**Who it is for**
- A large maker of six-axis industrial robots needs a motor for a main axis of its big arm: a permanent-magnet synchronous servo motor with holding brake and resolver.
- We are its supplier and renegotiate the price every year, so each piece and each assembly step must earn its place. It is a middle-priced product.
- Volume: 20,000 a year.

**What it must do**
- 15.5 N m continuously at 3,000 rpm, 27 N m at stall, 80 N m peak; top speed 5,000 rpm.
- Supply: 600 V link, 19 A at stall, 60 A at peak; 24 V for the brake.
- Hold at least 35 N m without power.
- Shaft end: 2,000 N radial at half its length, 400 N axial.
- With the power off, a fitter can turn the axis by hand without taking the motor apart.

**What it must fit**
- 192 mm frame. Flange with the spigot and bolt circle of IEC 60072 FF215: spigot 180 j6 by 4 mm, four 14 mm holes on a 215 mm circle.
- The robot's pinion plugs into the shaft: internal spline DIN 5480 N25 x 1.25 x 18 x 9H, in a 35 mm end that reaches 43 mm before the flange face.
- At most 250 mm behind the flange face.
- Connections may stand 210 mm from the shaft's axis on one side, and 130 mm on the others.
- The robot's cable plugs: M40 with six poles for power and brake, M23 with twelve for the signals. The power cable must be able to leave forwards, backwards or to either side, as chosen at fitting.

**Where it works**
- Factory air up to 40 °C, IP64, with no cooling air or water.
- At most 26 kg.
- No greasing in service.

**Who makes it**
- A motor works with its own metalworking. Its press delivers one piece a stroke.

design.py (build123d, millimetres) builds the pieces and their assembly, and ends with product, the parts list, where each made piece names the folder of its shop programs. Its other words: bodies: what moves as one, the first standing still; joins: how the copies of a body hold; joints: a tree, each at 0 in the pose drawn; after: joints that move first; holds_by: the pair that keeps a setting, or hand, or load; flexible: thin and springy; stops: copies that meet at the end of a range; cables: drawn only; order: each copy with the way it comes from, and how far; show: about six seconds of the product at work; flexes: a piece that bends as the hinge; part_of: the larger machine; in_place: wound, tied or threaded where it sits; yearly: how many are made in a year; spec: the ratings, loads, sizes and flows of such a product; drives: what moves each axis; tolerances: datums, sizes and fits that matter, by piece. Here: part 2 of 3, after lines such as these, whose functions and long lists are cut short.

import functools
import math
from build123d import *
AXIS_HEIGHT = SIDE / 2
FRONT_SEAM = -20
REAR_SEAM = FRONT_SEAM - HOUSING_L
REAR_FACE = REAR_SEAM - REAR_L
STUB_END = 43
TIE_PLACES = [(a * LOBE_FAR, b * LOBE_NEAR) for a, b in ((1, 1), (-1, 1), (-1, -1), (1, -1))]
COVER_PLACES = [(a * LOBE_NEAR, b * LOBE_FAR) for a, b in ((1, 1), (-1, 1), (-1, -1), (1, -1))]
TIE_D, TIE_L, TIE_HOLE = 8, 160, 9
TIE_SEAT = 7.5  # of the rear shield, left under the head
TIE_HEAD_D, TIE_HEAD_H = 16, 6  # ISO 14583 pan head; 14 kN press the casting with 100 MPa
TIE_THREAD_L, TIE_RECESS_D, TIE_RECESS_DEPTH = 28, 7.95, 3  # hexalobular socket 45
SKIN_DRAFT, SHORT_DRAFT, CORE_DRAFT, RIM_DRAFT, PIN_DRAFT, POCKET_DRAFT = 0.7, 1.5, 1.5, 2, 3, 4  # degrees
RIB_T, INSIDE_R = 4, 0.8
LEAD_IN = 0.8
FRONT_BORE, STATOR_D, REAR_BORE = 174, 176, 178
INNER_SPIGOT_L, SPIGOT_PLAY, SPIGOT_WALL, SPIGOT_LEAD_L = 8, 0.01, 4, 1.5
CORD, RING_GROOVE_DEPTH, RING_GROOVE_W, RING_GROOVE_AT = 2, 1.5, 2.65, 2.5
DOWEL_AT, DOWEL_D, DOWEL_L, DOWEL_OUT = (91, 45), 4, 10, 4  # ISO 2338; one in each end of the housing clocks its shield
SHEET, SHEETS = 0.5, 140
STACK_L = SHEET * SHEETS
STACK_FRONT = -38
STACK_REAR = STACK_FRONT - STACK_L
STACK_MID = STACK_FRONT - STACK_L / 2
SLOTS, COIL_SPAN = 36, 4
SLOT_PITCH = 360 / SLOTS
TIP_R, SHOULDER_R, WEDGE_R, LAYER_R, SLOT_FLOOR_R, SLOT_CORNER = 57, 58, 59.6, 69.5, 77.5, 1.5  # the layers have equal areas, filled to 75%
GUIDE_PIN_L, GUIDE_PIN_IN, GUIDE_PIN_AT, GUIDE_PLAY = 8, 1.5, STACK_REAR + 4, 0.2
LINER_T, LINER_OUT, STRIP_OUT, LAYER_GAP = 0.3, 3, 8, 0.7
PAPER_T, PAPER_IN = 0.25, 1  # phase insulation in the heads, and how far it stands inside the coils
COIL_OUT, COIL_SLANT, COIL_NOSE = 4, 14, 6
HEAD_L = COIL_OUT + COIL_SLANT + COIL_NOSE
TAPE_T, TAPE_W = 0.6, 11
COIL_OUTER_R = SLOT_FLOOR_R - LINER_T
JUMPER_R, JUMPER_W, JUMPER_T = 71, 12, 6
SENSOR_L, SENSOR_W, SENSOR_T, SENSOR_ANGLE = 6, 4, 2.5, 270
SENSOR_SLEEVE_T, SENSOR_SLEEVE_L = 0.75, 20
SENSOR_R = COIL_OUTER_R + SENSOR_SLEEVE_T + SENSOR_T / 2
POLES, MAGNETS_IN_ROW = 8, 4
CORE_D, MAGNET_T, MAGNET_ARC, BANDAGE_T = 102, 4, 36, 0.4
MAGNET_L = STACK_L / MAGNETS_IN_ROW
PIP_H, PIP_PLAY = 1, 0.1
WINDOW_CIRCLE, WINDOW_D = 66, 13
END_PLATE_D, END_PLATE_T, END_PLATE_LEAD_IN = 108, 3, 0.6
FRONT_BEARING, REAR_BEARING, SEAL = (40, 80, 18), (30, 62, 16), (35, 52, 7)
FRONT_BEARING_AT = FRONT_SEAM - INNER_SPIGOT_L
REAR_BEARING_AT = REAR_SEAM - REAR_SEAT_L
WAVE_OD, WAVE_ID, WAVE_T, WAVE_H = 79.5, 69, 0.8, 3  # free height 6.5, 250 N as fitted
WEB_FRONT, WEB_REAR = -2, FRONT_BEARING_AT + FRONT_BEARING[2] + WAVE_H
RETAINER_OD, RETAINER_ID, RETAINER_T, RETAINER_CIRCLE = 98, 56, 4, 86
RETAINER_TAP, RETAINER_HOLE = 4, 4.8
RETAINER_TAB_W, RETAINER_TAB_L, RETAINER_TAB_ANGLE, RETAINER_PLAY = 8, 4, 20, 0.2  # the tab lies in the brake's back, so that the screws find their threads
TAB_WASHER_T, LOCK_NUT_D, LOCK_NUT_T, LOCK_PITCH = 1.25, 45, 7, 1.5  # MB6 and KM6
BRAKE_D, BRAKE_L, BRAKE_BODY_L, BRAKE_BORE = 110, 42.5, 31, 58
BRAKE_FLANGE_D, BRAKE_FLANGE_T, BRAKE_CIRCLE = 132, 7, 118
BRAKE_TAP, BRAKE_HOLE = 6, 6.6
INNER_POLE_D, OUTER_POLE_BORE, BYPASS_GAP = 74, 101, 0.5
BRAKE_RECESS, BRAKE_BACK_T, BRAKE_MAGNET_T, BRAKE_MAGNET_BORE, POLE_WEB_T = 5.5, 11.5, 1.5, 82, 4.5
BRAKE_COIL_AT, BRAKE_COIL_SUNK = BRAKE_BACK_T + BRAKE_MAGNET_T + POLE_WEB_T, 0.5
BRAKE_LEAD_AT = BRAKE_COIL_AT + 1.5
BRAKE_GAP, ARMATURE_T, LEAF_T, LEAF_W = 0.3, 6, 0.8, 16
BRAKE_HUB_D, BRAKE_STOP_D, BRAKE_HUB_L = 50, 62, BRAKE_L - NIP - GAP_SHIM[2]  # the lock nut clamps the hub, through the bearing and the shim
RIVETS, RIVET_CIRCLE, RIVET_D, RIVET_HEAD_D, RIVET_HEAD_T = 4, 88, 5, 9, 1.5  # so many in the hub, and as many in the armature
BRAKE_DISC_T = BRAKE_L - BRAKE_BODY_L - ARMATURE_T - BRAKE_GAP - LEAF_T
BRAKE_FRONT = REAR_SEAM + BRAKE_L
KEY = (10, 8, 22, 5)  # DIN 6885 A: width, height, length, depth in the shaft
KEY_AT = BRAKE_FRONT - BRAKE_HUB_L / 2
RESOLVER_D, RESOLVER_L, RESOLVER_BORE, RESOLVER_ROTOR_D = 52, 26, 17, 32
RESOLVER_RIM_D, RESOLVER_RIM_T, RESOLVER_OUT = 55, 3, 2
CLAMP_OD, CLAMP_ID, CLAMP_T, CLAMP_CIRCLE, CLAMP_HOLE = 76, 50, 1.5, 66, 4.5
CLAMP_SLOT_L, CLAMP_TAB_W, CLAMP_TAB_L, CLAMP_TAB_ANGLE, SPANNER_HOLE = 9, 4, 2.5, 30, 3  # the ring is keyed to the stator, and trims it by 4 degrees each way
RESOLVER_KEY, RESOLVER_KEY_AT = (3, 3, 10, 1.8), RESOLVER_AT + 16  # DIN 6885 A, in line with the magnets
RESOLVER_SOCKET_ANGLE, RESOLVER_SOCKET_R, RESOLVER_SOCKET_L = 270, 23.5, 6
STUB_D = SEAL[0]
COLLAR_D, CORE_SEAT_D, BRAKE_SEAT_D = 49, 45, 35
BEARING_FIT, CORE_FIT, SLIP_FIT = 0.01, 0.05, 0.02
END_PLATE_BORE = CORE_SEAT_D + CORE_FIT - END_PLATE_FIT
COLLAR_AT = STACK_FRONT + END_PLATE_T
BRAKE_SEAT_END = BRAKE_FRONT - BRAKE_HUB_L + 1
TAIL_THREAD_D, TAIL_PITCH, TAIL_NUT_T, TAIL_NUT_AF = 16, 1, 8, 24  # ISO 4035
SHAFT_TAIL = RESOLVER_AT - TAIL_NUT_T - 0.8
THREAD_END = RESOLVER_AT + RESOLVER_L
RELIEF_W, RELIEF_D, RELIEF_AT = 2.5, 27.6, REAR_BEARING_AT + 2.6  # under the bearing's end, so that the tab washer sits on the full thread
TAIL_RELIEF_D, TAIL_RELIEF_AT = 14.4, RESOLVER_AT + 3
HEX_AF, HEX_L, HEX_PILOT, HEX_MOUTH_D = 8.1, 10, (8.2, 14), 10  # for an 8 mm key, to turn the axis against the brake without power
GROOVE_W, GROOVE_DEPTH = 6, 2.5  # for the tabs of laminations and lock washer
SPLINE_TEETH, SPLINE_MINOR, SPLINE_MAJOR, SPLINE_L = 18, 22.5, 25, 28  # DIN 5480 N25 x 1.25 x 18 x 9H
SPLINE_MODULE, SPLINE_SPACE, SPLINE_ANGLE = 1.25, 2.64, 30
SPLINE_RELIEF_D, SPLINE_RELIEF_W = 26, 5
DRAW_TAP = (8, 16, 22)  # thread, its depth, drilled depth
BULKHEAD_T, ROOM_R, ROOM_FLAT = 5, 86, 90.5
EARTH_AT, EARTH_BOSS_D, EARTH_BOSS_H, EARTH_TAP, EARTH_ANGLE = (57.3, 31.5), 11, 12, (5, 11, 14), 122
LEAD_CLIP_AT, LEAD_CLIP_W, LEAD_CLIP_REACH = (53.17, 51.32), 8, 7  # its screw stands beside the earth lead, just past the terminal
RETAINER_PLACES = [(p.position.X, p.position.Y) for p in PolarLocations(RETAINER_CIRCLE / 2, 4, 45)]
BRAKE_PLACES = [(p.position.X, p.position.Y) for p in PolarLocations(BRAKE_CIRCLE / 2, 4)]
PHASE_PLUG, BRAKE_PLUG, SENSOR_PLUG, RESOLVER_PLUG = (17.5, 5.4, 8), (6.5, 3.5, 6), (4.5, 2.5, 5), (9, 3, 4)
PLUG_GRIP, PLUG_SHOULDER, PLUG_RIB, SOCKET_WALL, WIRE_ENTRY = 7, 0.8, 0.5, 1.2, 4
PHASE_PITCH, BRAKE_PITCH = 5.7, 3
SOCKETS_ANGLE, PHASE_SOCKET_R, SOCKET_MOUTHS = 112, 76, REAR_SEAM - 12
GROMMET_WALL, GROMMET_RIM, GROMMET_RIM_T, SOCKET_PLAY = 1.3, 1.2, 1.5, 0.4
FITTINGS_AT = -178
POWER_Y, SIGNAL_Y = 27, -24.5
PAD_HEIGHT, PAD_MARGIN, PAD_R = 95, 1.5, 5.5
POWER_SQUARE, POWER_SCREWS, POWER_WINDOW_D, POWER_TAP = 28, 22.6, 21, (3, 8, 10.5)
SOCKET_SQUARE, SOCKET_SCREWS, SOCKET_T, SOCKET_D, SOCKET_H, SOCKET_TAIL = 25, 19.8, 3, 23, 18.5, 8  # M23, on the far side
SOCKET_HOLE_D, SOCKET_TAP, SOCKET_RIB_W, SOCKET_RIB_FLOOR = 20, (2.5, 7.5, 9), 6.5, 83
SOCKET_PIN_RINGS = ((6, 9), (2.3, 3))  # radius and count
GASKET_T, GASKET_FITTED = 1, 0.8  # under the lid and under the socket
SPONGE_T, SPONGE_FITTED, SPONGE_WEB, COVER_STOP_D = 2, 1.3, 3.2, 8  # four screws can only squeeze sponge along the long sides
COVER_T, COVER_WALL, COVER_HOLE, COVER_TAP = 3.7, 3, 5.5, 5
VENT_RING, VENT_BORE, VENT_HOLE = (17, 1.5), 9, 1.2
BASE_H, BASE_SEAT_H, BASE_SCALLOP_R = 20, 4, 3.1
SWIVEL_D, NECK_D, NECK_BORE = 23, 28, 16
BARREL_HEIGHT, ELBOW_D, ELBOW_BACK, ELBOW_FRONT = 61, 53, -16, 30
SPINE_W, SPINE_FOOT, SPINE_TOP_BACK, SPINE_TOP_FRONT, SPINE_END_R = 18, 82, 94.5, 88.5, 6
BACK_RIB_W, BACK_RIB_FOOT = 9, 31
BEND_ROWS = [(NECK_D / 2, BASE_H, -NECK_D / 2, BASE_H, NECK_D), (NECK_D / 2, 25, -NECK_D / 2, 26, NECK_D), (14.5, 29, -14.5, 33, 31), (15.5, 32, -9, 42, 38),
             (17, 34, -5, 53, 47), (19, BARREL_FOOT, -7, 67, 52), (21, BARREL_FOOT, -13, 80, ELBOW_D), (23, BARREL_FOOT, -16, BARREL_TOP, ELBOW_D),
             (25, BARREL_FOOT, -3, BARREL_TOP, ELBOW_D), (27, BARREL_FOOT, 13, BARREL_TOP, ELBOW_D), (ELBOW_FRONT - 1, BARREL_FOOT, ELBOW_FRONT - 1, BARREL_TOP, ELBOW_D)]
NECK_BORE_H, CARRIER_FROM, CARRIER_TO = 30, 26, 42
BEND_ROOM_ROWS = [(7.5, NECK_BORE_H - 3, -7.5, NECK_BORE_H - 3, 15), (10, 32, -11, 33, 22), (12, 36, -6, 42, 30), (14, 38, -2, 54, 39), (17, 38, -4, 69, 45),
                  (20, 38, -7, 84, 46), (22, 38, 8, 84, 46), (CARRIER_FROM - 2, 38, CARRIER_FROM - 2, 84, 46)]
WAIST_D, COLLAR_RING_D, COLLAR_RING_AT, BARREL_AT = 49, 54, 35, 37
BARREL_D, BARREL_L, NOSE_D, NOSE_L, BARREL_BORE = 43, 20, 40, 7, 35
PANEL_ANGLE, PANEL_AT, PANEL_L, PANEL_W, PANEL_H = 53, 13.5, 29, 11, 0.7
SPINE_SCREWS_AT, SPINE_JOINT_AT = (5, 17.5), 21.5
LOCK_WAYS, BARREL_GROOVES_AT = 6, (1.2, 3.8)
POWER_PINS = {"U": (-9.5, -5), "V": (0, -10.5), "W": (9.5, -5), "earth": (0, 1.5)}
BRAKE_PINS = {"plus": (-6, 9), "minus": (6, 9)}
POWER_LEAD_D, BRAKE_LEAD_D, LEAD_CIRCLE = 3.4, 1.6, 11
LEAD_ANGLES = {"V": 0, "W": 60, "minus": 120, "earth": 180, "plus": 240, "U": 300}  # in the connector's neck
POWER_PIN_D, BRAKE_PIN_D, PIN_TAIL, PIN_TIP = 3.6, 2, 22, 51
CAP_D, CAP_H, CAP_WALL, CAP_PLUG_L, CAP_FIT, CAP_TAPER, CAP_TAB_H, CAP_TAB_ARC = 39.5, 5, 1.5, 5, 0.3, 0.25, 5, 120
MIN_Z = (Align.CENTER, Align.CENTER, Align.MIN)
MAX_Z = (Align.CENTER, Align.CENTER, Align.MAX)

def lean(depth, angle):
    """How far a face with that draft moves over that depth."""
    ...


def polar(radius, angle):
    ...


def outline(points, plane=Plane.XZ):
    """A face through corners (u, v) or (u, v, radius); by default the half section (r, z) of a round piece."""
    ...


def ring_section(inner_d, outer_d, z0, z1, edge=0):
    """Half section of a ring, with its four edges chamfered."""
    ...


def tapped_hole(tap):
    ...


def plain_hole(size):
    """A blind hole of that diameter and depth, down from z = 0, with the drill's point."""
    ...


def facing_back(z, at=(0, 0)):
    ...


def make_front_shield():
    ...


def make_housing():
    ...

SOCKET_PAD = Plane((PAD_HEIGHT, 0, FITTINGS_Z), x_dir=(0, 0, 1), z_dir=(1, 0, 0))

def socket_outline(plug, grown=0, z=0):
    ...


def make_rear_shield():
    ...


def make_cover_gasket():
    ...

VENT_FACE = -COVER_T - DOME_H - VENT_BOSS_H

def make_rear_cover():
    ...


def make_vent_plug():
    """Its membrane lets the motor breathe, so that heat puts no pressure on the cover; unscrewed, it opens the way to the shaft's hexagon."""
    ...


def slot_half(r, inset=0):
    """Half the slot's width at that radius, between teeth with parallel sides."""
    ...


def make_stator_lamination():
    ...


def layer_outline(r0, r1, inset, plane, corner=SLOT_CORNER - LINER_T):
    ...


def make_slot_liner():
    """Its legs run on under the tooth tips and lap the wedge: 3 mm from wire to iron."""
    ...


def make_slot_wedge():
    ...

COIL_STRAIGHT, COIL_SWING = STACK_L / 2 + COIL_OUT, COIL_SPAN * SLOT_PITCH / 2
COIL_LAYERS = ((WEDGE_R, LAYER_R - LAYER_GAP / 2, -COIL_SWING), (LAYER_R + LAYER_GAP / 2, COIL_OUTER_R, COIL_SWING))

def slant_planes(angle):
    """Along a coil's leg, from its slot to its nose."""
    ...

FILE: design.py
@functools.cache
def make_coil():
    """A diamond coil of 16 turns, two wires in hand: one side on top in its slot, the other at the bottom four slots on."""
    # The turns lie as one bundle
    with BuildPart() as coil:
        for r0, r1, angle in COIL_LAYERS:
            extrude(layer_outline(r0, r1, LINER_T, Plane.XY.rotated((0, 0, angle))), amount=COIL_STRAIGHT)
            loft([layer_outline(r0, r1, LINER_T, plane) for plane in slant_planes(angle)])
        extrude(layer_outline(WEDGE_R, COIL_OUTER_R, LINER_T, Plane.XY.offset(COIL_STRAIGHT + COIL_SLANT)), amount=COIL_NOSE)
        fillet(coil.faces().sort_by(Axis.Z)[-1].edges(), 1)
        mirror(about=Plane.XY)
    return coil.part


def paper_outline(r0, r1, plane):
    near, far = [(r, slot_half(r, LINER_T)) for r in (r0, r1)], [(r, slot_half(r, LINER_T - 2 * PAPER_T)) for r in (r1, r0)]
    return outline(near + far, plane)


def make_front_phase_paper():
    """Lies along both legs and the nose of the last coil of a group, toward the next phase."""
    inner, outer = WEDGE_R - PAPER_IN, COIL_OUTER_R - 0.2
    with BuildPart() as paper:
        for r0, r1, angle in ((inner, LAYER_R - LAYER_GAP / 2 - 0.1, -COIL_SWING), (LAYER_R + LAYER_GAP / 2, outer, COIL_SWING)):
            loft([paper_outline(r0, r1, plane) for plane in slant_planes(angle)])
        extrude(paper_outline(inner, outer, Plane.XY.offset(COIL_STRAIGHT + COIL_SLANT)), amount=COIL_NOSE, dir=(0, 0, 1))
    return paper.part


def make_rear_phase_paper():
    with BuildPart() as paper:
        add(mirror(make_front_phase_paper(), Plane.XY, mode=Mode.PRIVATE))
    return paper.part


LAYER_PAPER_FROM, LAYER_PAPER_TO = STACK_L / 2 + LINER_OUT, COIL_STRAIGHT + COIL_SLANT


def make_layer_paper():
    """Parts the top legs from the bottom legs that they cross, and laps the slots' layer strips."""
    r = LAYER_R + LAYER_GAP / 2
    with BuildPart() as paper:
        revolve(ring_section(2 * (r - PAPER_T), 2 * r, 0, LAYER_PAPER_TO - LAYER_PAPER_FROM), Axis.Z)
    return paper.part


def make_head_tape():
    r = math.hypot(COIL_OUTER_R, slot_half(COIL_OUTER_R, LINER_T) - 1)
    with BuildPart() as tape:
        revolve(ring_section(2 * r, 2 * (r + TAPE_T), 0, TAPE_W), Axis.Z)
    return tape.part


def make_jumper_ring():
    """The sleeved links between the coils, with the star point, laced onto the rear head."""
    with BuildPart() as ring:
        with BuildSketch(Plane.XZ):
            with Locations((JUMPER_R, JUMPER_T / 2)):
                RectangleRounded(JUMPER_W, JUMPER_T, 1.5)
        revolve(axis=Axis.Z)
    return ring.part


def make_temperature_sensor():
    with BuildPart() as sensor:
        with BuildSketch():
            RectangleRounded(SENSOR_T, SENSOR_W, 0.6)
        extrude(amount=-SENSOR_L)
    return sensor.part


def make_sensor_sleeve():
    """A second insulation round the sensor and its lead: shut at the coil, and open only 8 mm past the jumper ring."""
    with BuildPart() as sleeve:
        with BuildSketch():
            RectangleRounded(SENSOR_T + 2 * SENSOR_SLEEVE_T, SENSOR_W + 2 * SENSOR_SLEEVE_T, 0.6 + SENSOR_SLEEVE_T)
        extrude(amount=-SENSOR_SLEEVE_L)
        with BuildSketch(Plane.XY.offset(-SENSOR_SLEEVE_T)):
            RectangleRounded(SENSOR_T, SENSOR_W, 0.6)
        extrude(amount=-SENSOR_SLEEVE_L, mode=Mode.SUBTRACT)
    return sleeve.part


# ---------------------------------------------------------------- Rotor

def shaft_seats():
    """The ground seats: diameter, from, to."""
    return [(STUB_D, WEB_REAR - 2, STUB_END),
            (FRONT_BEARING[0] + BEARING_FIT, FRONT_BEARING_AT, WEB_REAR - 2),
            (CORE_SEAT_D + CORE_FIT, BRAKE_FRONT, COLLAR_AT),
            (BRAKE_SEAT_D + BEARING_FIT, BRAKE_SEAT_END, BRAKE_FRONT),
            (REAR_BEARING[0] + BEARING_FIT, RELIEF_AT, BRAKE_SEAT_END),
            (RESOLVER_BORE - SLIP_FIT, TAIL_RELIEF_AT, THREAD_END)]


def shaft_steps():
    """(diameter, from, to, chamfer) from the stub to the tail."""
    stub, front, core, brake, rear, tail = shaft_seats()
    return [(*stub, 1.2), (*front, 0.6), (COLLAR_D, COLLAR_AT, FRONT_BEARING_AT, 0.4), (*core, 1), (*brake, 0.5),
            (*rear, 0), (REAR_BEARING[0], THREAD_END, RELIEF_AT, 1.2), (*tail, 0.4), (TAIL_THREAD_D, SHAFT_TAIL, TAIL_RELIEF_AT, 0.8)]


def spline_flank():
    """Radius and half the angle of a space, at the foot, the middle and the top of its involute."""
    pitch_d, pressure = SPLINE_MODULE * SPLINE_TEETH, math.radians(SPLINE_ANGLE)
    foot, top, flank = SPLINE_MINOR / 2 - 0.1, SPLINE_MAJOR / 2, []
    for r in (foot, (foot + top) / 2, top):
        angle = math.acos(pitch_d * math.cos(pressure) / (2 * r))
        flank.append((r, math.degrees(SPLINE_SPACE / pitch_d + math.tan(pressure) - pressure - math.tan(angle) + angle)))
    return flank


def spline_space():
    left, right = ([polar(r, side * half) for r, half in spline_flank()] for side in (1, -1))
    with BuildSketch() as space:
        with BuildLine():
            ThreePointArc(*left)
            Line(left[-1], right[-1])
            ThreePointArc(*right[::-1])
            Line(right[0], left[0])
        make_face()
    return space.sketch


def key_seat(key, seat_d, at):
    width, _, length, depth = key
    return width, seat_d / 2 - depth, at - length / 2, at + length / 2


def shaft_keyways():
    """Width, floor, and the two ends of each keyway."""
    return [(GROOVE_W, CORE_SEAT_D / 2 - GROOVE_DEPTH, BRAKE_FRONT - GROOVE_W / 2, COLLAR_AT - 0.2),
            key_seat(KEY, BRAKE_SEAT_D, KEY_AT),
            (GROOVE_W, REAR_BEARING[0] / 2 - GROOVE_DEPTH, THREAD_END - GROOVE_W / 2, REAR_BEARING_AT + GROOVE_W / 2),
            key_seat(RESOLVER_KEY, RESOLVER_BORE, RESOLVER_KEY_AT)]


def make_shaft():
    socket_floor = STUB_END - SPLINE_L - SPLINE_RELIEF_W
    with BuildPart() as shaft:
        for d, rear, front, edge in shaft_steps():
            r = d / 2
            front_edge, rear_edge = edge * (front > COLLAR_AT), edge * (rear <= COLLAR_AT)
            corners = [(0, rear), (r - rear_edge, rear), (r, rear + rear_edge), (r, front - front_edge), (r - front_edge, front), (0, front)]
            revolve(outline(list(dict.fromkeys(corners))), Axis.Z)
        for d, at in ((RELIEF_D, RELIEF_AT), (TAIL_RELIEF_D, TAIL_RELIEF_AT)):
            revolve(ring_section(d, COLLAR_D, at - RELIEF_W, at), Axis.Z, mode=Mode.SUBTRACT)
        # The socket for the robot's input pinion, with a thread for its draw screw
        minor, relief = SPLINE_MINOR / 2, SPLINE_RELIEF_D / 2
        revolve(outline([(0, socket_floor), (relief, socket_floor), (relief, STUB_END - SPLINE_L), (minor, STUB_END - SPLINE_L), (minor, STUB_END - 1.5),
                         (minor + 1.5, STUB_END), (0, STUB_END)]), Axis.Z, mode=Mode.SUBTRACT)
        with BuildSketch(Plane.XY.offset(STUB_END)):
            with PolarLocations(0, SPLINE_TEETH):
                add(spline_space())
        extrude(amount=-SPLINE_L, mode=Mode.SUBTRACT)
        with Locations((0, 0, socket_floor)):
            add(tapped_hole(DRAW_TAP), mode=Mode.SUBTRACT)
        with Locations(facing_back(SHAFT_TAIL)):
            add(plain_hole(HEX_PILOT), mode=Mode.SUBTRACT)
            Cone(0, HEX_MOUTH_D / 2, lean(HEX_MOUTH_D / 2, 60), align=MAX_Z, mode=Mode.SUBTRACT)
        with BuildSketch(Plane.XY.offset(SHAFT_TAIL)):
            RegularPolygon(HEX_AF / 2, 6, major_radius=False)
        extrude(amount=HEX_L, mode=Mode.SUBTRACT)
        for width, floor, rear, front in shaft_keyways():
            with BuildSketch(Plane((0, floor, (rear + front) / 2), x_dir=(0, 0, 1), z_dir=(0, 1, 0))):
                SlotOverall(front - rear, width)
            extrude(amount=width, mode=Mode.SUBTRACT)
    return shaft.part


def rotor_rim():
    """The core's outline, with a pip between each two rows of magnets."""
    with BuildSketch() as rim:
        Circle(CORE_D / 2)
        with PolarLocations(CORE_D / 2, POLES, 180 / POLES):
            Rectangle(2 * PIP_H, 2 * lean(CORE_D / 2, (360 / POLES - MAGNET_ARC) / 2) - 2 * PIP_PLAY - 0.2)
    return rim.sketch


def rotor_bore():
    with BuildSketch() as bore:
        Circle(CORE_SEAT_D / 2)
        with Locations((0, CORE_SEAT_D / 2)):
            RectangleRounded(GROOVE_W - 0.1, 2 * GROOVE_DEPTH - 0.6, 0.5, mode=Mode.SUBTRACT)  # the tab that runs in the shaft's groove
    return bore.sketch


def make_rotor_lamination():
    with BuildPart() as lamination:
        with BuildSketch():
            add(rotor_rim())
            add(rotor_bore(), mode=Mode.SUBTRACT)
            with PolarLocations(WINDOW_CIRCLE / 2, POLES):
                Circle(WINDOW_D / 2, mode=Mode.SUBTRACT)
        extrude(amount=SHEET)
    return lamination.part


def make_end_plate():
    # Without the holes that balancing drills into it
    with BuildPart() as plate:
        with BuildSketch():
            Circle(END_PLATE_D / 2)
            Circle(END_PLATE_BORE / 2, mode=Mode.SUBTRACT)
        extrude(amount=END_PLATE_T)
        chamfer(plate.edges().filter_by(GeomType.CIRCLE).sort_by(SortBy.RADIUS)[:2].sort_by(Axis.Z)[-1], END_PLATE_LEAD_IN)
    return plate.part


def make_magnet():
    with BuildPart() as magnet:
        revolve(ring_section(CORE_D, CORE_D + 2 * MAGNET_T, 0, MAGNET_L), Axis.Z, MAGNET_ARC / 2)
        mirror(about=Plane.XZ)
    return magnet.part


def make_bandage():
    with BuildPart() as bandage:
        revolve(ring_section(CORE_D + 2 * MAGNET_T, CORE_D + 2 * (MAGNET_T + BANDAGE_T), 0, STACK_L), Axis.Z)
    return bandage.part


# ---------------------------------------------------------------- Bearings and seals

def race_d(size):
    return size[0] + 0.32 * (size[1] - size[0])


def ball_track(size, play=0):
    """The section that the balls sweep."""
    with BuildSketch(Plane.XZ) as track:
        with Locations(((size[0] + size[1]) / 4, size[2] / 2)):
            Circle(0.15 * (size[1] - size[0]) + play)
    return track.sketch


def make_bearing_inner(size):
    with BuildPart() as ring:
        revolve(ring_section(size[0], race_d(size), 0, size[2], 0.8), Axis.Z)
        revolve(ball_track(size, 0.02), Axis.Z, mode=Mode.SUBTRACT)
    return ring.part


def make_bearing_outer(size):
    # Outer ring, balls, cage and seals are one solid
    shield_d = size[1] - 0.3 * (size[1] - size[0])
    with BuildPart() as ring:
        revolve(ring_section(shield_d, size[1], 0, size[2], 0.6), Axis.Z)
        revolve(ring_section(race_d(size) + 0.06, shield_d + 1.2, 0.6, size[2] - 0.6), Axis.Z)
        revolve(ball_track(size), Axis.Z)
    return ring.part


def wave_face(inner_d, outer_d, height, waves):
    """A ring that rises from z = 0 to that height so many times, with a crest on +x."""
    edges = [Edge.make_spline([(*polar(d / 2, a), height * (1 + math.cos(math.radians(waves * a))) / 2) for a in range(0, 360, 10)], periodic=True) for d in (inner_d, outer_d)]
    return Face.make_surface_from_curves(*edges)


def make_wave_spring():
    with BuildPart() as spring:
        extrude(wave_face(WAVE_ID, WAVE_OD - 1.2, WAVE_H - WAVE_T, 3), amount=WAVE_T, dir=(0, 0, 1))
    return spring.part


def make_shaft_seal():
    r, h, w = SEAL[0] / 2, (SEAL[1] - SEAL[0]) / 2, SEAL[2]
    case = [(0.93, 0), (1, 0.1), (1, 0.9), (0.93, 1), (0.76, 1), (0.72, 0.95), (0.72, 0.28)]
    lip = [(0.3, 0.28), (0.25, 0.42), (0.3, 0.56), (0.3, 0.76), (0.36, 0.8), (0.36, 0.88), (0.3, 0.95), (0.23, 0.95), (0, 0.72), (0.205, 0.28), (0.22, 0)]
    with BuildPart() as seal:
        revolve(outline([(r + a * h, b * w) for a, b in case] + [(r + a * w, b * w) for a, b in lip]), Axis.Z)
        with Locations((0, 0, 0.66 * w)):
            Torus(r + 0.34 * w, 0.07 * w)  # the garter spring
    return seal.part


def make_o_ring(bore, cord):
    with BuildPart() as ring:
        Torus((bore + cord) / 2, cord / 2)
    return ring.part


def retainer_rim(grown=0):
    with BuildSketch() as rim:
        Circle(RETAINER_OD / 2 + grown)
        with PolarLocations(RETAINER_OD / 2, 1, RETAINER_TAB_ANGLE):
            RectangleRounded(2 * (RETAINER_TAB_L + grown), RETAINER_TAB_W + 2 * grown, 2 + grown)
    return rim.sketch


def make_bearing_retainer():
    with BuildPart() as retainer:
        with BuildSketch():
            add(retainer_rim())
            Circle(RETAINER_ID / 2, mode=Mode.SUBTRACT)
            with Locations(RETAINER_PLACES):
                Circle(RETAINER_TAP / 2, mode=Mode.SUBTRACT)
        extrude(amount=RETAINER_T)
    return retainer.part


def make_tab_washer():
    bore = REAR_BEARING[0]
    with BuildPart() as washer:
        with BuildSketch():
            Circle(19)
            with PolarLocations(21, 13, 90):
                Rectangle(6, 4)
            Circle(bore / 2 + 0.1, mode=Mode.SUBTRACT)
            with Locations((0, bore / 2)):
                Rectangle(5, 2 * GROOVE_DEPTH - 0.4)
        extrude(amount=TAB_WASHER_T)
        with Locations((0, LOCK_NUT_D / 2 - 0.6, 0)):
            Box(4, TAB_WASHER_T, 4, align=MAX_Z)  # the tab that is bent into the nut
    return washer.part


def make_lock_nut():
    r, bore = LOCK_NUT_D / 2, REAR_BEARING[0] / 2
    with BuildPart() as nut:
        revolve(outline([(bore, 0), (r, 0), (r, LOCK_NUT_T - 2), (19, LOCK_NUT_T), (bore, LOCK_NUT_T)]), Axis.Z)
        with PolarLocations(r, 4):
            Box(4, 5, LOCK_NUT_T, align=MIN_Z, mode=Mode.SUBTRACT)
    return nut.part


# ---------------------------------------------------------------- Brake and resolver

def make_brake_body():
    """The inner pole, with the back plate and the flange."""
    with BuildPart() as body:
        revolve(ring_section(BRAKE_BORE, INNER_POLE_D, 0, BRAKE_BODY_L), Axis.Z)
        revolve(ring_section(BRAKE_BORE, BRAKE_D, 0, BRAKE_BACK_T), Axis.Z)
        revolve(ring_section(RETAINER_ID + 4, BRAKE_FLANGE_D, 0, BRAKE_FLANGE_T, 0.6), Axis.Z)
        extrude(retainer_rim(RETAINER_PLAY), amount=BRAKE_RECESS, mode=Mode.SUBTRACT)
        with Locations(BRAKE_PLACES):
            Cylinder(BRAKE_TAP / 2, BRAKE_FLANGE_T, align=MIN_Z, mode=Mode.SUBTRACT)
        with BuildSketch():
            with PolarLocations(BRAKE_CIRCLE / 2, 1, SOCKETS_ANGLE):
                add(socket_outline(BRAKE_PLUG))
        extrude(amount=BRAKE_FLANGE_T, mode=Mode.SUBTRACT)
    return body.part


def make_brake_magnet():
    """Magnetised along the axis; no steel joins the two poles past it."""
    with BuildPart() as magnet:
        revolve(ring_section(BRAKE_MAGNET_BORE, BRAKE_D, BRAKE_BACK_T, BRAKE_BACK_T + BRAKE_MAGNET_T), Axis.Z)
    return magnet.part


def make_brake_outer_pole():
    # Its web ends the bypass gap short of the inner pole; the non-magnetic pins that tie it to the back plate aren't drawn
    web, bore, r = BRAKE_COIL_AT - POLE_WEB_T, INNER_POLE_D / 2 + BYPASS_GAP, BRAKE_D / 2
    with BuildPart() as pole:
        revolve(outline([(bore, web), (r, web), (r, BRAKE_BODY_L), (OUTER_POLE_BORE / 2, BRAKE_BODY_L), (OUTER_POLE_BORE / 2, BRAKE_COIL_AT), (bore, BRAKE_COIL_AT)]), Axis.Z)
        with BuildSketch(Plane.YZ.rotated((0, 0, SOCKETS_ANGLE))):
            with Locations((0, BRAKE_LEAD_AT)):
                SlotOverall(BRAKE_PITCH + BRAKE_LEAD_D + 0.6, BRAKE_LEAD_D + 0.6)
        extrude(amount=r, mode=Mode.SUBTRACT)
    return pole.part


def make_brake_coil():
    with BuildPart() as coil:
        revolve(ring_section(INNER_POLE_D, OUTER_POLE_BORE, BRAKE_COIL_AT, BRAKE_BODY_L - BRAKE_COIL_SUNK), Axis.Z)
    return coil.part


HUB_RIVET_PLACES = [polar(RIVET_CIRCLE / 2, k * 360 / RIVETS) for k in range(RIVETS)]
ARMATURE_RIVET_PLACES = [polar(RIVET_CIRCLE / 2, (k + 0.5) * 360 / RIVETS) for k in range(RIVETS)]
ARMATURE_GRIP = ARMATURE_T - 1


def make_rivet(grip):
    """As set: its head bears on the leaf at z = 0, and its end is upset into a countersink."""
    r, end = RIVET_D / 2, -LEAF_T - grip
    with BuildPart() as rivet:
        revolve(outline([(0, end), (r + RIVET_HEAD_T, end), (r, end + RIVET_HEAD_T), (r, 0), (RIVET_HEAD_D / 2, 0), (RIVET_HEAD_D / 2, RIVET_HEAD_T), (0, RIVET_HEAD_T)]), Axis.Z)
    return rivet.part


def make_brake_hub():
    width, height, _, depth = KEY
    with BuildPart() as hub:
        revolve(ring_section(BRAKE_SEAT_D, BRAKE_HUB_D, -BRAKE_HUB_L, 0, 0.5), Axis.Z)
        revolve(ring_section(BRAKE_HUB_D - 2, RIVET_CIRCLE + LEAF_W, -BRAKE_DISC_T, 0), Axis.Z)
        revolve(ring_section(BRAKE_HUB_D - 2, BRAKE_STOP_D, -BRAKE_DISC_T - LEAF_T, 0), Axis.Z)  # the open armature rests here
        with BuildSketch():
            Rectangle(width, BRAKE_SEAT_D / 2 + height - depth + 0.3, align=(Align.CENTER, Align.MIN))
            with Locations(ARMATURE_RIVET_PLACES):
                Circle(RIVET_HEAD_D / 2 + 0.25)
        extrude(amount=-BRAKE_HUB_L, mode=Mode.SUBTRACT)
        with Locations([facing_back(-BRAKE_DISC_T - LEAF_T, p) for p in HUB_RIVET_PLACES]):
            add(make_rivet(BRAKE_DISC_T), mode=Mode.SUBTRACT)
    return hub.part


def make_brake_leaf():
    """Flat when free. It is riveted to hub and armature in turn, so that the shut brake bends it into waves, and it carries the torque without play."""
    with BuildPart() as leaf:
        extrude(wave_face(RIVET_CIRCLE - LEAF_W, RIVET_CIRCLE + LEAF_W, BRAKE_GAP, RIVETS), amount=LEAF_T, dir=(0, 0, 1))
        with Locations(HUB_RIVET_PLACES + ARMATURE_RIVET_PLACES):
            Hole(RIVET_D / 2)
    return leaf.part


def make_brake_armature():
    with BuildPart() as armature:
        revolve(ring_section(BRAKE_HUB_D + 0.08, BRAKE_D, 0, ARMATURE_T, 0.2), Axis.Z)
        with Locations([(*p, ARMATURE_T) for p in HUB_RIVET_PLACES]):
            Hole(RIVET_HEAD_D / 2 + 0.25, RIVET_HEAD_T + 0.5)
        with Locations([(*p, ARMATURE_T + LEAF_T) for p in ARMATURE_RIVET_PLACES]):
            add(make_rivet(ARMATURE_GRIP), mode=Mode.SUBTRACT)
        with Locations(ARMATURE_RIVET_PLACES):
            Cylinder(RIVET_HEAD_D / 2, ARMATURE_T - ARMATURE_GRIP, align=MIN_Z, mode=Mode.SUBTRACT)
    return armature.part


def make_key(size):
    width, height, length, _ = size
    with BuildPart() as key:
        with BuildSketch():
            SlotOverall(length, width)
        extrude(amount=height)
        chamfer(key.edges().filter_by(Plane.XY), 0.05 * height)
    return key.part


RESOLVER_SOCKET_H = RESOLVER_PLUG[1] + 2 * SOCKET_WALL
RESOLVER_SOCKET = Plane((*polar(RESOLVER_SOCKET_R, RESOLVER_SOCKET_ANGLE), -RESOLVER_SOCKET_H / 2), x_dir=(0, 0, -1), z_dir=(*polar(-1, RESOLVER_SOCKET_ANGLE), 0))


def make_resolver_stator():
    with BuildPart() as stator:
        revolve(ring_section(RESOLVER_ROTOR_D + 0.8, RESOLVER_D, RESOLVER_OUT, RESOLVER_L, 0.5), Axis.Z)
        revolve(ring_section(CLAMP_ID - 2, RESOLVER_RIM_D, RESOLVER_OUT, RESOLVER_OUT + RESOLVER_RIM_T), Axis.Z)
        revolve(ring_section(RESOLVER_ROTOR_D + 0.8, CLAMP_ID - 1, 0, RESOLVER_OUT + 1), Axis.Z)
        with PolarLocations(CLAMP_ID / 2, 1, CLAMP_TAB_ANGLE):
            Box(2 * CLAMP_TAB_L + 0.4, CLAMP_TAB_W + 0.1, RESOLVER_OUT, align=MIN_Z, mode=Mode.SUBTRACT)
        with Locations(RESOLVER_SOCKET):
            Box(RESOLVER_SOCKET_H, RESOLVER_PLUG[0] + 2 * SOCKET_WALL, RESOLVER_SOCKET_L, align=MIN_Z)
            add(plug_nose(RESOLVER_PLUG), mode=Mode.SUBTRACT)
    return stator.part


def make_resolver_rotor():
    with BuildPart() as rotor:
        revolve(ring_section(RESOLVER_BORE, RESOLVER_BORE + 7, 0, RESOLVER_L, 0.6), Axis.Z)
        revolve(ring_section(RESOLVER_BORE + 5, RESOLVER_ROTOR_D, 2, RESOLVER_L - 2), Axis.Z)
        width, height, _, depth = RESOLVER_KEY
        Box(width, RESOLVER_BORE / 2 + height - depth + 0.2, RESOLVER_L, align=(Align.CENTER, Align.MIN, Align.MIN), mode=Mode.SUBTRACT)
    return rotor.part


def make_resolver_nut():
    flat, corner = TAIL_NUT_AF / 2, TAIL_NUT_AF / math.sqrt(3)
    edge = lean(corner - flat + 0.5, 30)
    with BuildPart() as nut:
        revolve(outline([(TAIL_THREAD_D / 2, 0), (flat - 0.3, 0), (corner + 0.2, edge), (corner + 0.2, TAIL_NUT_T - edge), (flat - 0.3, TAIL_NUT_T), (TAIL_THREAD_D / 2, TAIL_NUT_T)]), Axis.Z)
        with BuildSketch():
            RegularPolygon(corner, 6)
        extrude(amount=TAIL_NUT_T, mode=Mode.INTERSECT)
    return nut.part


def make_resolver_clamp():
    with BuildPart() as clamp:
        with BuildSketch():
            Circle(CLAMP_OD / 2)
            Circle(CLAMP_ID / 2, mode=Mode.SUBTRACT)
            with PolarLocations(CLAMP_ID / 2, 1, CLAMP_TAB_ANGLE):
                RectangleRounded(2 * CLAMP_TAB_L, CLAMP_TAB_W, 0.8)
            with PolarLocations(CLAMP_CIRCLE / 2, 3, 90):
                SlotOverall(CLAMP_SLOT_L, CLAMP_HOLE, rotation=90, mode=Mode.SUBTRACT)
            with PolarLocations(CLAMP_CIRCLE / 2, 2):
                Circle(SPANNER_HOLE / 2, mode=Mode.SUBTRACT)
        extrude(amount=CLAMP_T)
    return clamp.part


# ---------------------------------------------------------------- Connectors

SLEEVE_AT, SLEEVE_H, SLEEVE_T, SWIVEL_RING_AT = 3, 6, 1, 15
SNAP_AT, SNAP_W, SNAP_T, SNAP_GAP = 11, 1, 0.8, 4  # the ring that holds the elbow, which is pushed into the screwed-down flange


def make_connector_flange():
    with BuildPart() as flange:
        with BuildSketch():
            RectangleRounded(POWER_SQUARE, POWER_SQUARE, 2.7)
        extrude(amount=BASE_H)
        chamfer(flange.faces().sort_by(Axis.Z)[-1].edges(), 0.6)
        with BuildSketch(Plane.XY.offset(BASE_SEAT_H)):
            with GridLocations(POWER_SCREWS + 6, POWER_SCREWS + 6, 2, 2):
                RectangleRounded(6 + 2 * BASE_SCALLOP_R, 6 + 2 * BASE_SCALLOP_R, BASE_SCALLOP_R)
        extrude(amount=BASE_H, mode=Mode.SUBTRACT)
        with GridLocations(POWER_SCREWS, POWER_SCREWS, 2, 2):
            Hole(3.2 / 2)
        Hole(NECK_BORE / 2 + 1.55)
        revolve(ring_section(0, SWIVEL_D + 0.06, SLEEVE_AT, BASE_H), Axis.Z, mode=Mode.SUBTRACT)
        revolve(ring_section(21.4, 25.6, 0, 1.15), Axis.Z, mode=Mode.SUBTRACT)  # for the O-ring 22 x 1.5
        revolve(ring_section(0, SWIVEL_D + SNAP_W + 0.06, SNAP_AT - 0.05, SNAP_AT + SNAP_T + 0.05), Axis.Z, mode=Mode.SUBTRACT)
        with Locations((0, 0, BASE_H)):
            Cone(SWIVEL_D / 2, SWIVEL_D / 2 + 0.6, 1.5, align=MAX_Z, mode=Mode.SUBTRACT)  # closes the ring as it enters
    return flange.part


def make_snap_ring():
    with BuildPart() as ring:
        revolve(ring_section(SWIVEL_D - SNAP_W, SWIVEL_D + SNAP_W, 0, SNAP_T), Axis.Z)
        Box(SWIVEL_D, SNAP_GAP, SNAP_T, align=(Align.MAX, Align.CENTER, Align.MIN), mode=Mode.SUBTRACT)
    return ring.part


def make_friction_sleeve():
    with BuildPart() as sleeve:
        revolve(ring_section(SWIVEL_D - 2 * SLEEVE_T - 0.1, SWIVEL_D + 0.06, 0, SLEEVE_H), Axis.Z)
    return sleeve.part


BARREL_AXIS = Axis((0, 0, BARREL_HEIGHT), (1, 0, 0))
BARREL_PLANE = Plane((0, 0, BARREL_HEIGHT), x_dir=(0, 1, 0), y_dir=(1, 0, 0))  # (r, x)


def bend(rows):
    """A solid whose skin flows through elliptical sections. The rows' corners are cut three times, so that it doesn't bulge between them."""
    for _ in range(3):
        rows = [rows[0], *([p + (q - p) * t for p, q in zip(a, b)] for a, b in zip(rows, rows[1:]) for t in (0.25, 0.75)), rows[-1]]
    half = [polar(1, angle) for angle in range(0, 181, 6)]
    net = [[((x0 + x1 + u * (x0 - x1)) / 2, v * width / 2, (z0 + z1 + u * (z0 - z1)) / 2) for u, v in half] for x0, z0, x1, z1, width in rows]
    side = Face.make_surface_from_array_of_points(net, tol=0.02)
    ends = [Face(Wire([edge, edge.mirror(Plane.XZ)])) for edge in side.edges().sort_by(Axis.Y)[-2:]]
    return Solid(Shell([side, side.mirror(Plane.XZ), *ends]))

def make_connector_elbow():
    r, tube, swivel = ELBOW_D / 2, NECK_BORE / 2 + 1.5, SWIVEL_D / 2
    with BuildPart() as elbow:
        # The neck flows round into the barrel
        add(bend(BEND_ROWS))
        revolve(outline([(0, ELBOW_FRONT - 1.5), (r + 0.2, ELBOW_FRONT - 1.5), (r + 0.2, ELBOW_FRONT, 0.6), (WAIST_D / 2, ELBOW_FRONT), (WAIST_D / 2, COLLAR_RING_AT),
                         (COLLAR_RING_D / 2, COLLAR_RING_AT + 0.6), (COLLAR_RING_D / 2, BARREL_AT - 0.4), (BARREL_D / 2, BARREL_AT), (0, BARREL_AT)], BARREL_PLANE), BARREL_AXIS)
        # The raised panels on its sides
        for angle in (-PANEL_ANGLE, PANEL_ANGLE):
            with BuildSketch(Plane((0, 0, BARREL_HEIGHT)).rotated((angle, 0, 0)).offset(r - 2)):
                with Locations((PANEL_AT, 0)):
                    RectangleRounded(PANEL_L, PANEL_W, 2.5)
            extrude(amount=PANEL_H + 2, taper=35)
        # A straight rib with a round edge runs up the back, from the neck to the spine
        with BuildPart() as rib:
            with BuildSketch(Plane.XY.offset(BACK_RIB_FOOT)):
                with Locations((ELBOW_BACK + 0.5 + NECK_D / 2, 0)):
                    SlotOverall(NECK_D, BACK_RIB_W)
            extrude(amount=SPINE_FOOT + 1 - BACK_RIB_FOOT)
            fillet(rib.faces().sort_by(Axis.Z)[0].edges(), 1.5)
        # The spine slopes down from its round rear end
        slope = math.degrees(math.atan2(SPINE_TOP_BACK - SPINE_TOP_FRONT, ELBOW_FRONT - ELBOW_BACK))
        spine_top = Plane((ELBOW_BACK, 0, SPINE_TOP_BACK)).rotated((0, slope, 0))
        with BuildPart() as spine:
            with BuildSketch(Plane.XY.offset(SPINE_FOOT)) as plan:
                with Locations((ELBOW_BACK, 0)):
                    Rectangle(ELBOW_FRONT - ELBOW_BACK, SPINE_W, align=(Align.MIN, Align.CENTER))
                fillet(plan.vertices().group_by(Axis.X)[0], SPINE_END_R)
            extrude(amount=SPINE_TOP_BACK + 1 - SPINE_FOOT)
            split(bisect_by=spine_top, keep=Keep.BOTTOM)
            fillet(spine.faces().sort_by(Axis.Z)[-1].edges().sort_by(Axis.X)[:-1], INSIDE_R)
        # Two flush screws and the joint of its halves
        with BuildSketch(spine_top):
            with Locations([(at, 0) for at in SPINE_SCREWS_AT]):
                Circle(3.4)
                Circle(2.8, mode=Mode.SUBTRACT)
                RegularPolygon(1.3, 6)
            with Locations((SPINE_JOINT_AT, 0)):
                Rectangle(0.5, SPINE_W)
        extrude(amount=-0.7, mode=Mode.SUBTRACT)
        # The spine runs on over the waist, to the collar
        with Locations((ELBOW_FRONT, 0, BARREL_HEIGHT)):
            Box(COLLAR_RING_AT + 0.6 - ELBOW_FRONT, SPINE_W - 2, r - 1, align=(Align.MIN, Align.CENTER, Align.MIN))
        # The swivel: seats for the seal and the friction sleeve, and a groove into which the snap ring can close
        grip = swivel - SLEEVE_T - 0.05
        revolve(outline([(0, 0), (tube - 0.5, 0), (tube, 0.5), (tube, SLEEVE_AT + 0.1), (grip - 0.4, SLEEVE_AT + 0.1), (grip, SLEEVE_AT + 1), (grip, SLEEVE_AT + SLEEVE_H), (swivel, SLEEVE_AT + SLEEVE_H),
                         (swivel, SWIVEL_RING_AT - 1), (swivel - 1.2, SWIVEL_RING_AT - 1), (swivel - 1.2, SWIVEL_RING_AT + 1), (swivel, SWIVEL_RING_AT + 1), (swivel, BASE_H), (0, BASE_H)]), Axis.Z)
        revolve(ring_section(SWIVEL_D - 2 * SNAP_W - 0.1, SWIVEL_D + 1, SNAP_AT, SNAP_AT + SNAP_T + 0.05), Axis.Z, mode=Mode.SUBTRACT)
        # The way for the leads, and the seat of the contact carrier
        Cylinder(NECK_BORE / 2, NECK_BORE_H + 3, align=MIN_Z, mode=Mode.SUBTRACT)
        add(bend(BEND_ROOM_ROWS), mode=Mode.SUBTRACT)
        revolve(outline([(0, PIN_TAIL), (BARREL_BORE / 2, PIN_TAIL), (BARREL_BORE / 2, BARREL_AT), (0, BARREL_AT)], BARREL_PLANE), BARREL_AXIS, mode=Mode.SUBTRACT)
    return elbow.part


def make_connector_barrel():
    r, nose, land = BARREL_D / 2, NOSE_D / 2, BARREL_L - NOSE_L
    with BuildPart() as barrel:
        revolve(outline([(BARREL_BORE / 2, 0), (r, 0), (r, land - 0.8), (nose, land + 0.6), (nose, BARREL_L - 0.6), (nose - 0.6, BARREL_L), (BARREL_BORE / 2, BARREL_L)]), Axis.Z)
        for z in BARREL_GROOVES_AT:
            revolve(ring_section(BARREL_D - 2, BARREL_D, z, z + 1.2), Axis.Z, mode=Mode.SUBTRACT)
        with PolarLocations(r, LOCK_WAYS, 180 / LOCK_WAYS):
            Box(2.4, 6, land + 1, align=MIN_Z, mode=Mode.SUBTRACT)  # ways for the plug's quick lock
    return barrel.part


def make_contact_carrier():
    with BuildPart() as carrier:
        with BuildSketch():
            Circle(BARREL_BORE / 2)
            with Locations(list(POWER_PINS.values())):
                Circle(POWER_PIN_D / 2, mode=Mode.SUBTRACT)
            with Locations(list(BRAKE_PINS.values())):
                Circle(BRAKE_PIN_D / 2, mode=Mode.SUBTRACT)
            with Locations((0, BARREL_BORE / 2)):
                Rectangle(3, 3, mode=Mode.SUBTRACT)  # the keyway that codes the plug
        extrude(amount=CARRIER_TO - CARRIER_FROM)
    return carrier.part


def make_pin(d):
    crimp = CARRIER_FROM - PIN_TAIL
    with BuildPart() as pin:
        revolve(outline([(0, 0), (d / 2 + 0.6, 0), (d / 2 + 0.6, crimp), (d / 2, crimp), (d / 2, PIN_TIP - PIN_TAIL, d / 3), (0, PIN_TIP - PIN_TAIL)]), Axis.Z)
    return pin.part


def make_protective_cap():
    """A plug with a hollow head, and a tab on part of its rim to pull it by."""
    r, plug = CAP_D / 2, (BARREL_BORE + CAP_FIT) / 2
    with BuildPart() as cap:
        revolve(outline([(0, -CAP_PLUG_L), (plug - CAP_TAPER, -CAP_PLUG_L, 1), (plug, 0), (r, 0), (r - 0.1, CAP_H), (r - CAP_WALL, CAP_H), (r - CAP_WALL - 0.1, CAP_WALL, 0.4),
                         (plug - CAP_WALL, CAP_WALL, 0.6), (plug - CAP_WALL - CAP_TAPER, CAP_WALL - CAP_PLUG_L, 0.6), (0, CAP_WALL - CAP_PLUG_L)]), Axis.Z)
        tab = [(r - 0.15, CAP_H), (r - 0.25, CAP_H + CAP_TAB_H), (r - CAP_WALL + 0.15, CAP_H + CAP_TAB_H), (r - CAP_WALL + 0.05, CAP_H)]
        revolve(outline(tab, Plane.XZ.rotated((0, 0, 180 - CAP_TAB_ARC / 2))), Axis.Z, CAP_TAB_ARC)
    return cap.part


def socket_flange():
    with BuildSketch() as flange:
        RectangleRounded(SOCKET_SQUARE, SOCKET_SQUARE, 2.6)
        with GridLocations(SOCKET_SCREWS, SOCKET_SCREWS, 2, 2):
            Circle(2.7 / 2, mode=Mode.SUBTRACT)
    return flange.sketch


def make_socket_gasket():
    with BuildPart() as gasket:
        extrude(socket_flange(), amount=GASKET_T)
        Hole(SOCKET_HOLE_D / 2)
    return gasket.part


def make_signal_socket():
    with BuildPart() as shell:
        extrude(socket_flange(), amount=SOCKET_T)
        Cylinder(SOCKET_D / 2, SOCKET_H, align=MIN_Z)
        Cylinder(SOCKET_HOLE_D / 2 - 0.2, SOCKET_TAIL, align=MAX_Z)
        Hole(SOCKET_D / 2 - 3)
    return shell.part


def make_signal_insert():
    with BuildPart() as insert:
        with Locations((0, 0, -SOCKET_TAIL)):
            Cylinder(SOCKET_D / 2 - 3, SOCKET_TAIL + SOCKET_H / 2, align=MIN_Z)
        with BuildSketch(Plane.XY.offset(SOCKET_H / 2)):
            for radius, count in SOCKET_PIN_RINGS:
                with PolarLocations(radius, count):
                    Circle(0.5)
            with PolarLocations(8, 1, 20):
                Rectangle(0.9, 2)  # the key that codes the plug
        extrude(amount=7)
    return insert.part


def plug_nose(plug):
    """With a rib on one side, which keys it."""
    length, width, depth = plug
    with BuildPart() as nose:
        with BuildSketch():
            SlotOverall(length, width, rotation=90)
            with Locations((width / 2, 0)):
                Rectangle(2 * PLUG_RIB, 2 * PLUG_RIB)
        extrude(amount=depth)
    return nose.part


def make_plug(plug):
    # Contacts and latch aren't drawn
    with BuildPart() as housing:
        add(plug_nose(plug))
        chamfer(housing.faces().sort_by(Axis.Z)[-1].edges(), 0.3)
        with BuildSketch():
            SlotOverall(plug[0] + PLUG_SHOULDER, plug[1] + 2 * PLUG_SHOULDER, rotation=90)
        extrude(amount=-PLUG_GRIP)
    return housing.part


def make_socket(plug, length):
    """From its mouth to the end where its wires enter."""
    with BuildPart() as housing:
        extrude(socket_outline(plug), amount=length)
        chamfer(housing.faces().sort_by(Axis.Z)[0].edges(), 0.6)
        add(plug_nose(plug), mode=Mode.SUBTRACT)
        extrude(socket_outline(plug, -SOCKET_WALL, length), amount=-WIRE_ENTRY, mode=Mode.SUBTRACT)
    return housing.part


def make_grommet(plug):
    """Steadies a socket of the stator in its window."""
    with BuildPart() as grommet:
        extrude(socket_outline(plug, GROMMET_WALL + GROMMET_RIM), amount=-GROMMET_RIM_T)
        extrude(socket_outline(plug, GROMMET_WALL + 0.1), amount=BULKHEAD_T, taper=-POCKET_DRAFT)
        extrude(socket_outline(plug), amount=BULKHEAD_T, both=True, mode=Mode.SUBTRACT)
        chamfer(grommet.faces().sort_by(Axis.Z)[-1].inner_wires()[0].edges(), LEAD_IN)
    return grommet.part


def neck_place(name):
    return polar(LEAD_CIRCLE / 2, LEAD_ANGLES[name])


def lead_d(name):
    return POWER_LEAD_D if name in POWER_PINS else BRAKE_LEAD_D


TERMINAL_T, TERMINAL_BARREL, TERMINAL_L = 1, 5.6, 14


def make_ring_terminal():
    with BuildPart() as terminal:
        with BuildSketch():
            Circle(9.5 / 2)
            Rectangle(8, 4.7, align=(Align.MIN, Align.CENTER))
            Circle(5.3 / 2, mode=Mode.SUBTRACT)
        extrude(amount=TERMINAL_T)
        with BuildSketch(Plane.YZ.offset(7.5)):
            with Locations((0, TERMINAL_BARREL / 2)):
                Circle(TERMINAL_BARREL / 2)
                Circle(TERMINAL_BARREL / 2 - TERMINAL_T, mode=Mode.SUBTRACT)
        extrude(amount=TERMINAL_L - 7.5)
    return terminal.part


def make_lead_clip():
    """Holds the earth lead, so that no pull from the swivel reaches the terminal; drawn without its squeeze on the lead."""
    r, foot = TERMINAL_BARREL / 2, 2 * TERMINAL_T
    near, far = r - LEAD_CLIP_REACH, -r - LEAD_CLIP_REACH
    with BuildPart() as clip:
        extrude(outline([(4, 0), (4, foot), (near, foot), (near, 2 * r, 2.5), (far, 2 * r, 2.5), (far, 0, 2.5)], Plane.YZ), amount=LEAD_CLIP_W / 2, both=True)
        with Locations((0, -LEAD_CLIP_REACH, r)):
            Cylinder(r - TERMINAL_T, LEAD_CLIP_W + 2, rotation=(0, 90, 0), mode=Mode.SUBTRACT)
        Hole(CLAMP_HOLE / 2)
    return clip.part


# ---------------------------------------------------------------- Screws

def make_socket_screw(d, length, head_d, head_h, key):
    with BuildPart() as screw:
        tip = min(0.12 * d, 0.6)
        revolve(outline([(0, -length), (d / 2 - tip, -length), (d / 2, tip - length), (d / 2, 0), (head_d / 2, 0), (head_d / 2, head_h, 0.1 * d), (0, head_h)]), Axis.Z)
        with BuildSketch(Plane.XY.offset(head_h)):
            RegularPolygon(key / 2, 6, major_radius=False)
        extrude(amount=-0.55 * head_h, mode=Mode.SUBTRACT)
    return screw.part


def make_pan_screw(d, length, head_d, head_h):
    with BuildPart() as screw:
        tip = min(0.12 * d, 0.6)
        revolve(outline([(0, -length), (d / 2 - tip, -length), (d / 2, tip - length), (d / 2, 0), (head_d / 2, 0), (head_d / 2, head_h, 0.5 * head_h), (0, head_h)]), Axis.Z)
        with BuildSketch(Plane.XY.offset(head_h)):
            Rectangle(d, 0.2 * d)
            Rectangle(0.2 * d, d)
        extrude(amount=-0.55 * head_h, mode=Mode.SUBTRACT)
    return screw.part


def make_tie_screw():
    r, head, tip = TIE_D / 2, TIE_HEAD_D / 2, 0.6
    with BuildPart() as screw:
        revolve(outline([(0, -TIE_L), (r - tip, -TIE_L), (r, tip - TIE_L), (r, 0), (head, 0), (head, TIE_HEAD_H - 1.5, 2), (r, TIE_HEAD_H, 8), (0, TIE_HEAD_H)]), Axis.Z)
        with BuildSketch(Plane.XY.offset(TIE_HEAD_H)):
            Circle(TIE_RECESS_D / 2)
            with PolarLocations(0.54 * TIE_RECESS_D, 6):
                Circle(0.18 * TIE_RECESS_D, mode=Mode.SUBTRACT)
        extrude(amount=-TIE_RECESS_DEPTH, mode=Mode.SUBTRACT)
    return screw.part


def make_dowel(length):
    with BuildPart() as dowel:
        Cylinder(DOWEL_D / 2, length, align=MIN_Z)
        chamfer(dowel.edges().filter_by(GeomType.CIRCLE), 0.1 * DOWEL_D)
    return dowel.part


EARTH_WASHER = (5.3, 10, 0.5)  # DIN 137 M5, pressed flat


def make_washer(size):
    with BuildPart() as washer:
        revolve(ring_section(size[0], size[1], 0, size[2]), Axis.Z)
    return washer.part


# ---------------------------------------------------------------- Places

def on_axis(x, angle=0, across=(0, 0)):
    """A place on the motor's axis, or beside it, with z toward the shaft end."""
    return Plane.YZ.shift_origin((0, 0, AXIS_HEIGHT)).location * Location((*across, x), (0, 0, angle))


def rearward(x, across=(0, 0)):
    return on_axis(x, 0, across) * Rot(0, 180, 0)


def on_pad(y, rise=0, offset=(0, 0)):
    return Location((FITTINGS_AT + offset[0], y + offset[1], AXIS_HEIGHT + PAD_HEIGHT + rise))


def on_side(rise=0, offset=(0, 0)):
    """On the signal socket's pad."""
    return on_axis(REAR_SEAM) * SOCKET_PAD.location * Location((*offset, rise))


def at_radius(x, radius, angle):
    return on_axis(x, angle) * Pos(radius, 0)


def in_barrel(x, across=(0, 0)):
    return on_pad(POWER_Y, BARREL_HEIGHT) * Plane.YZ.location * Location((*across, x))


def square(w, h):
    return [(a * w / 2, b * h / 2) for a in (-1, 1) for b in (-1, 1)]


COVER_AT = REAR_FACE - SPONGE_FITTED
HEAD_END = STACK_REAR - HEAD_L
SENSOR_SLEEVE_AT = HEAD_END + COIL_NOSE
PHASE_SOCKET_END, BRAKE_SOCKET_END, SENSOR_SOCKET_END = HEAD_END - JUMPER_T, REAR_SEAM + BRAKE_FLANGE_T, SENSOR_SLEEVE_AT - SENSOR_SLEEVE_L
LEAF_AT = REAR_SEAM + BRAKE_BODY_L + ARMATURE_T
EARTH_FACE = REAR_SEAM - BULKHEAD_T - EARTH_BOSS_H
RING_AT = RING_GROOVE_AT + RING_GROOVE_W / 2
SPIGOT_LANDS = (RING_GROOVE_AT / 2, INNER_SPIGOT_L - SPIGOT_LEAD_L - 0.5)  # on either side of the O-ring
PHASE_ORDER = "UUWVVUWWV"  # of the coils over two poles
COIL_ANGLES = {phase: [k * SLOT_PITCH for k in range(SLOTS) if PHASE_ORDER[k % len(PHASE_ORDER)] == phase] for phase in "UVW"}
GROUP_ENDS = [k for k in range(SLOTS) if PHASE_ORDER[k % len(PHASE_ORDER)] != PHASE_ORDER[(k + 1) % len(PHASE_ORDER)]]  # coils next to another phase

if __name__ == "__main__":
    stator_lamination, rotor_lamination, coil = make_stator_lamination(), make_rotor_lamination(), make_coil()
    liner, wedge, tape, magnet, end_plate = make_slot_liner(), make_slot_wedge(), make_head_tape(), make_magnet(), make_end_plate()
    front_paper, rear_paper, layer_paper = make_front_phase_paper(), make_rear_phase_paper(), make_layer_paper()
    hub_rivet, armature_rivet, dowel = make_rivet(BRAKE_DISC_T), make_rivet(ARMATURE_GRIP), make_dowel(DOWEL_L)
    power_pin, brake_pin = make_pin(POWER_PIN_D), make_pin(BRAKE_PIN_D)
    tie_screw = make_tie_screw()
    brake_screw, earth_screw, m4_screw = make_socket_screw(6, 12, 10, 6, 5), make_socket_screw(5, 10, 8.5, 5, 4), make_socket_screw(4, 10, 7, 4, 3)
    connector_screw, socket_screw = make_socket_screw(3, 10, 5.5, 3, 2.5), make_socket_screw(2.5, 10, 4.5, 2.5, 2)
    cover_screw, lid_screw = make_pan_screw(COVER_TAP, 16, 9.5, 3.7), make_pan_screw(4, 12, 8, 3.1)
    assembly = Compound(children=[
        on_axis(REAR_SEAM) * make_housing(),  # Housing-1
        on_axis(0) * make_front_shield(),  # Front shield-1
        on_axis(REAR_SEAM) * make_rear_shield(),  # Rear shield-1
        on_axis(REAR_FACE - SPONGE_T) * make_cover_gasket(),  # Cover gasket-1
        on_axis(COVER_AT) * make_rear_cover(),  # Rear cover-1
        on_axis(FRONT_SEAM - RING_AT) * make_o_ring(FRONT_BORE - 2 * RING_GROOVE_DEPTH, CORD),  # Front O-ring-1
        on_axis(REAR_SEAM + RING_AT) * make_o_ring(REAR_BORE - 2 * RING_GROOVE_DEPTH, CORD),  # Rear O-ring-1
        *[on_axis(x, 0, DOWEL_AT) * dowel for x in (FRONT_SEAM + DOWEL_OUT - DOWEL_L, REAR_SEAM - DOWEL_OUT)],  # Shield dowel
        *[rearward(REAR_SEAM - TIE_SEAT, p) * tie_screw for p in TIE_PLACES],  # Tie screw
        rearward(COVER_AT + VENT_FACE) * make_vent_plug(),  # Vent plug-1
        on_axis(COVER_AT + VENT_FACE - 0.4) * make_o_ring(*VENT_RING),  # Vent O-ring-1
        *[rearward(COVER_AT - COVER_T, p) * cover_screw for p in COVER_PLACES],  # Cover screw
        *[on_axis(STACK_FRONT - SHEET * (k + 1)) * stator_lamination for k in range(SHEETS)],  # Stator lamination
        Location((GUIDE_PIN_AT, 0, AXIS_HEIGHT - STATOR_D / 2 + GUIDE_PIN_IN - GUIDE_PIN_L)) * make_dowel(GUIDE_PIN_L),  # Stator pin-1
        *[on_axis(STACK_MID, k * SLOT_PITCH) * liner for k in range(SLOTS)],  # Slot liner
        *[on_axis(STACK_MID, k * SLOT_PITCH) * wedge for k in range(SLOTS)],  # Slot wedge
        *[on_axis(STACK_MID, a) * coil for a in COIL_ANGLES["U"]],  # Coil U
        *[on_axis(STACK_MID, a) * coil for a in COIL_ANGLES["V"]],  # Coil V
        *[on_axis(STACK_MID, a) * coil for a in COIL_ANGLES["W"]],  # Coil W
        *[on_axis(STACK_MID, k * SLOT_PITCH) * front_paper for k in GROUP_ENDS],  # Front phase paper
        *[on_axis(STACK_MID, k * SLOT_PITCH) * rear_paper for k in GROUP_ENDS],  # Rear phase paper
        *[on_axis(STACK_MID + z) * layer_paper for z in (LAYER_PAPER_FROM, -LAYER_PAPER_TO)],  # Layer paper
        *[on_axis(x) * tape for x in (STACK_FRONT + COIL_OUT + 1, STACK_REAR - COIL_OUT - 1 - TAPE_W)],  # Head tape
        on_axis(HEAD_END - JUMPER_T) * make_jumper_ring(),  # Jumper ring-1
        at_radius(SENSOR_SLEEVE_AT - SENSOR_SLEEVE_T, SENSOR_R, SENSOR_ANGLE) * make_temperature_sensor(),  # Temperature sensor-1
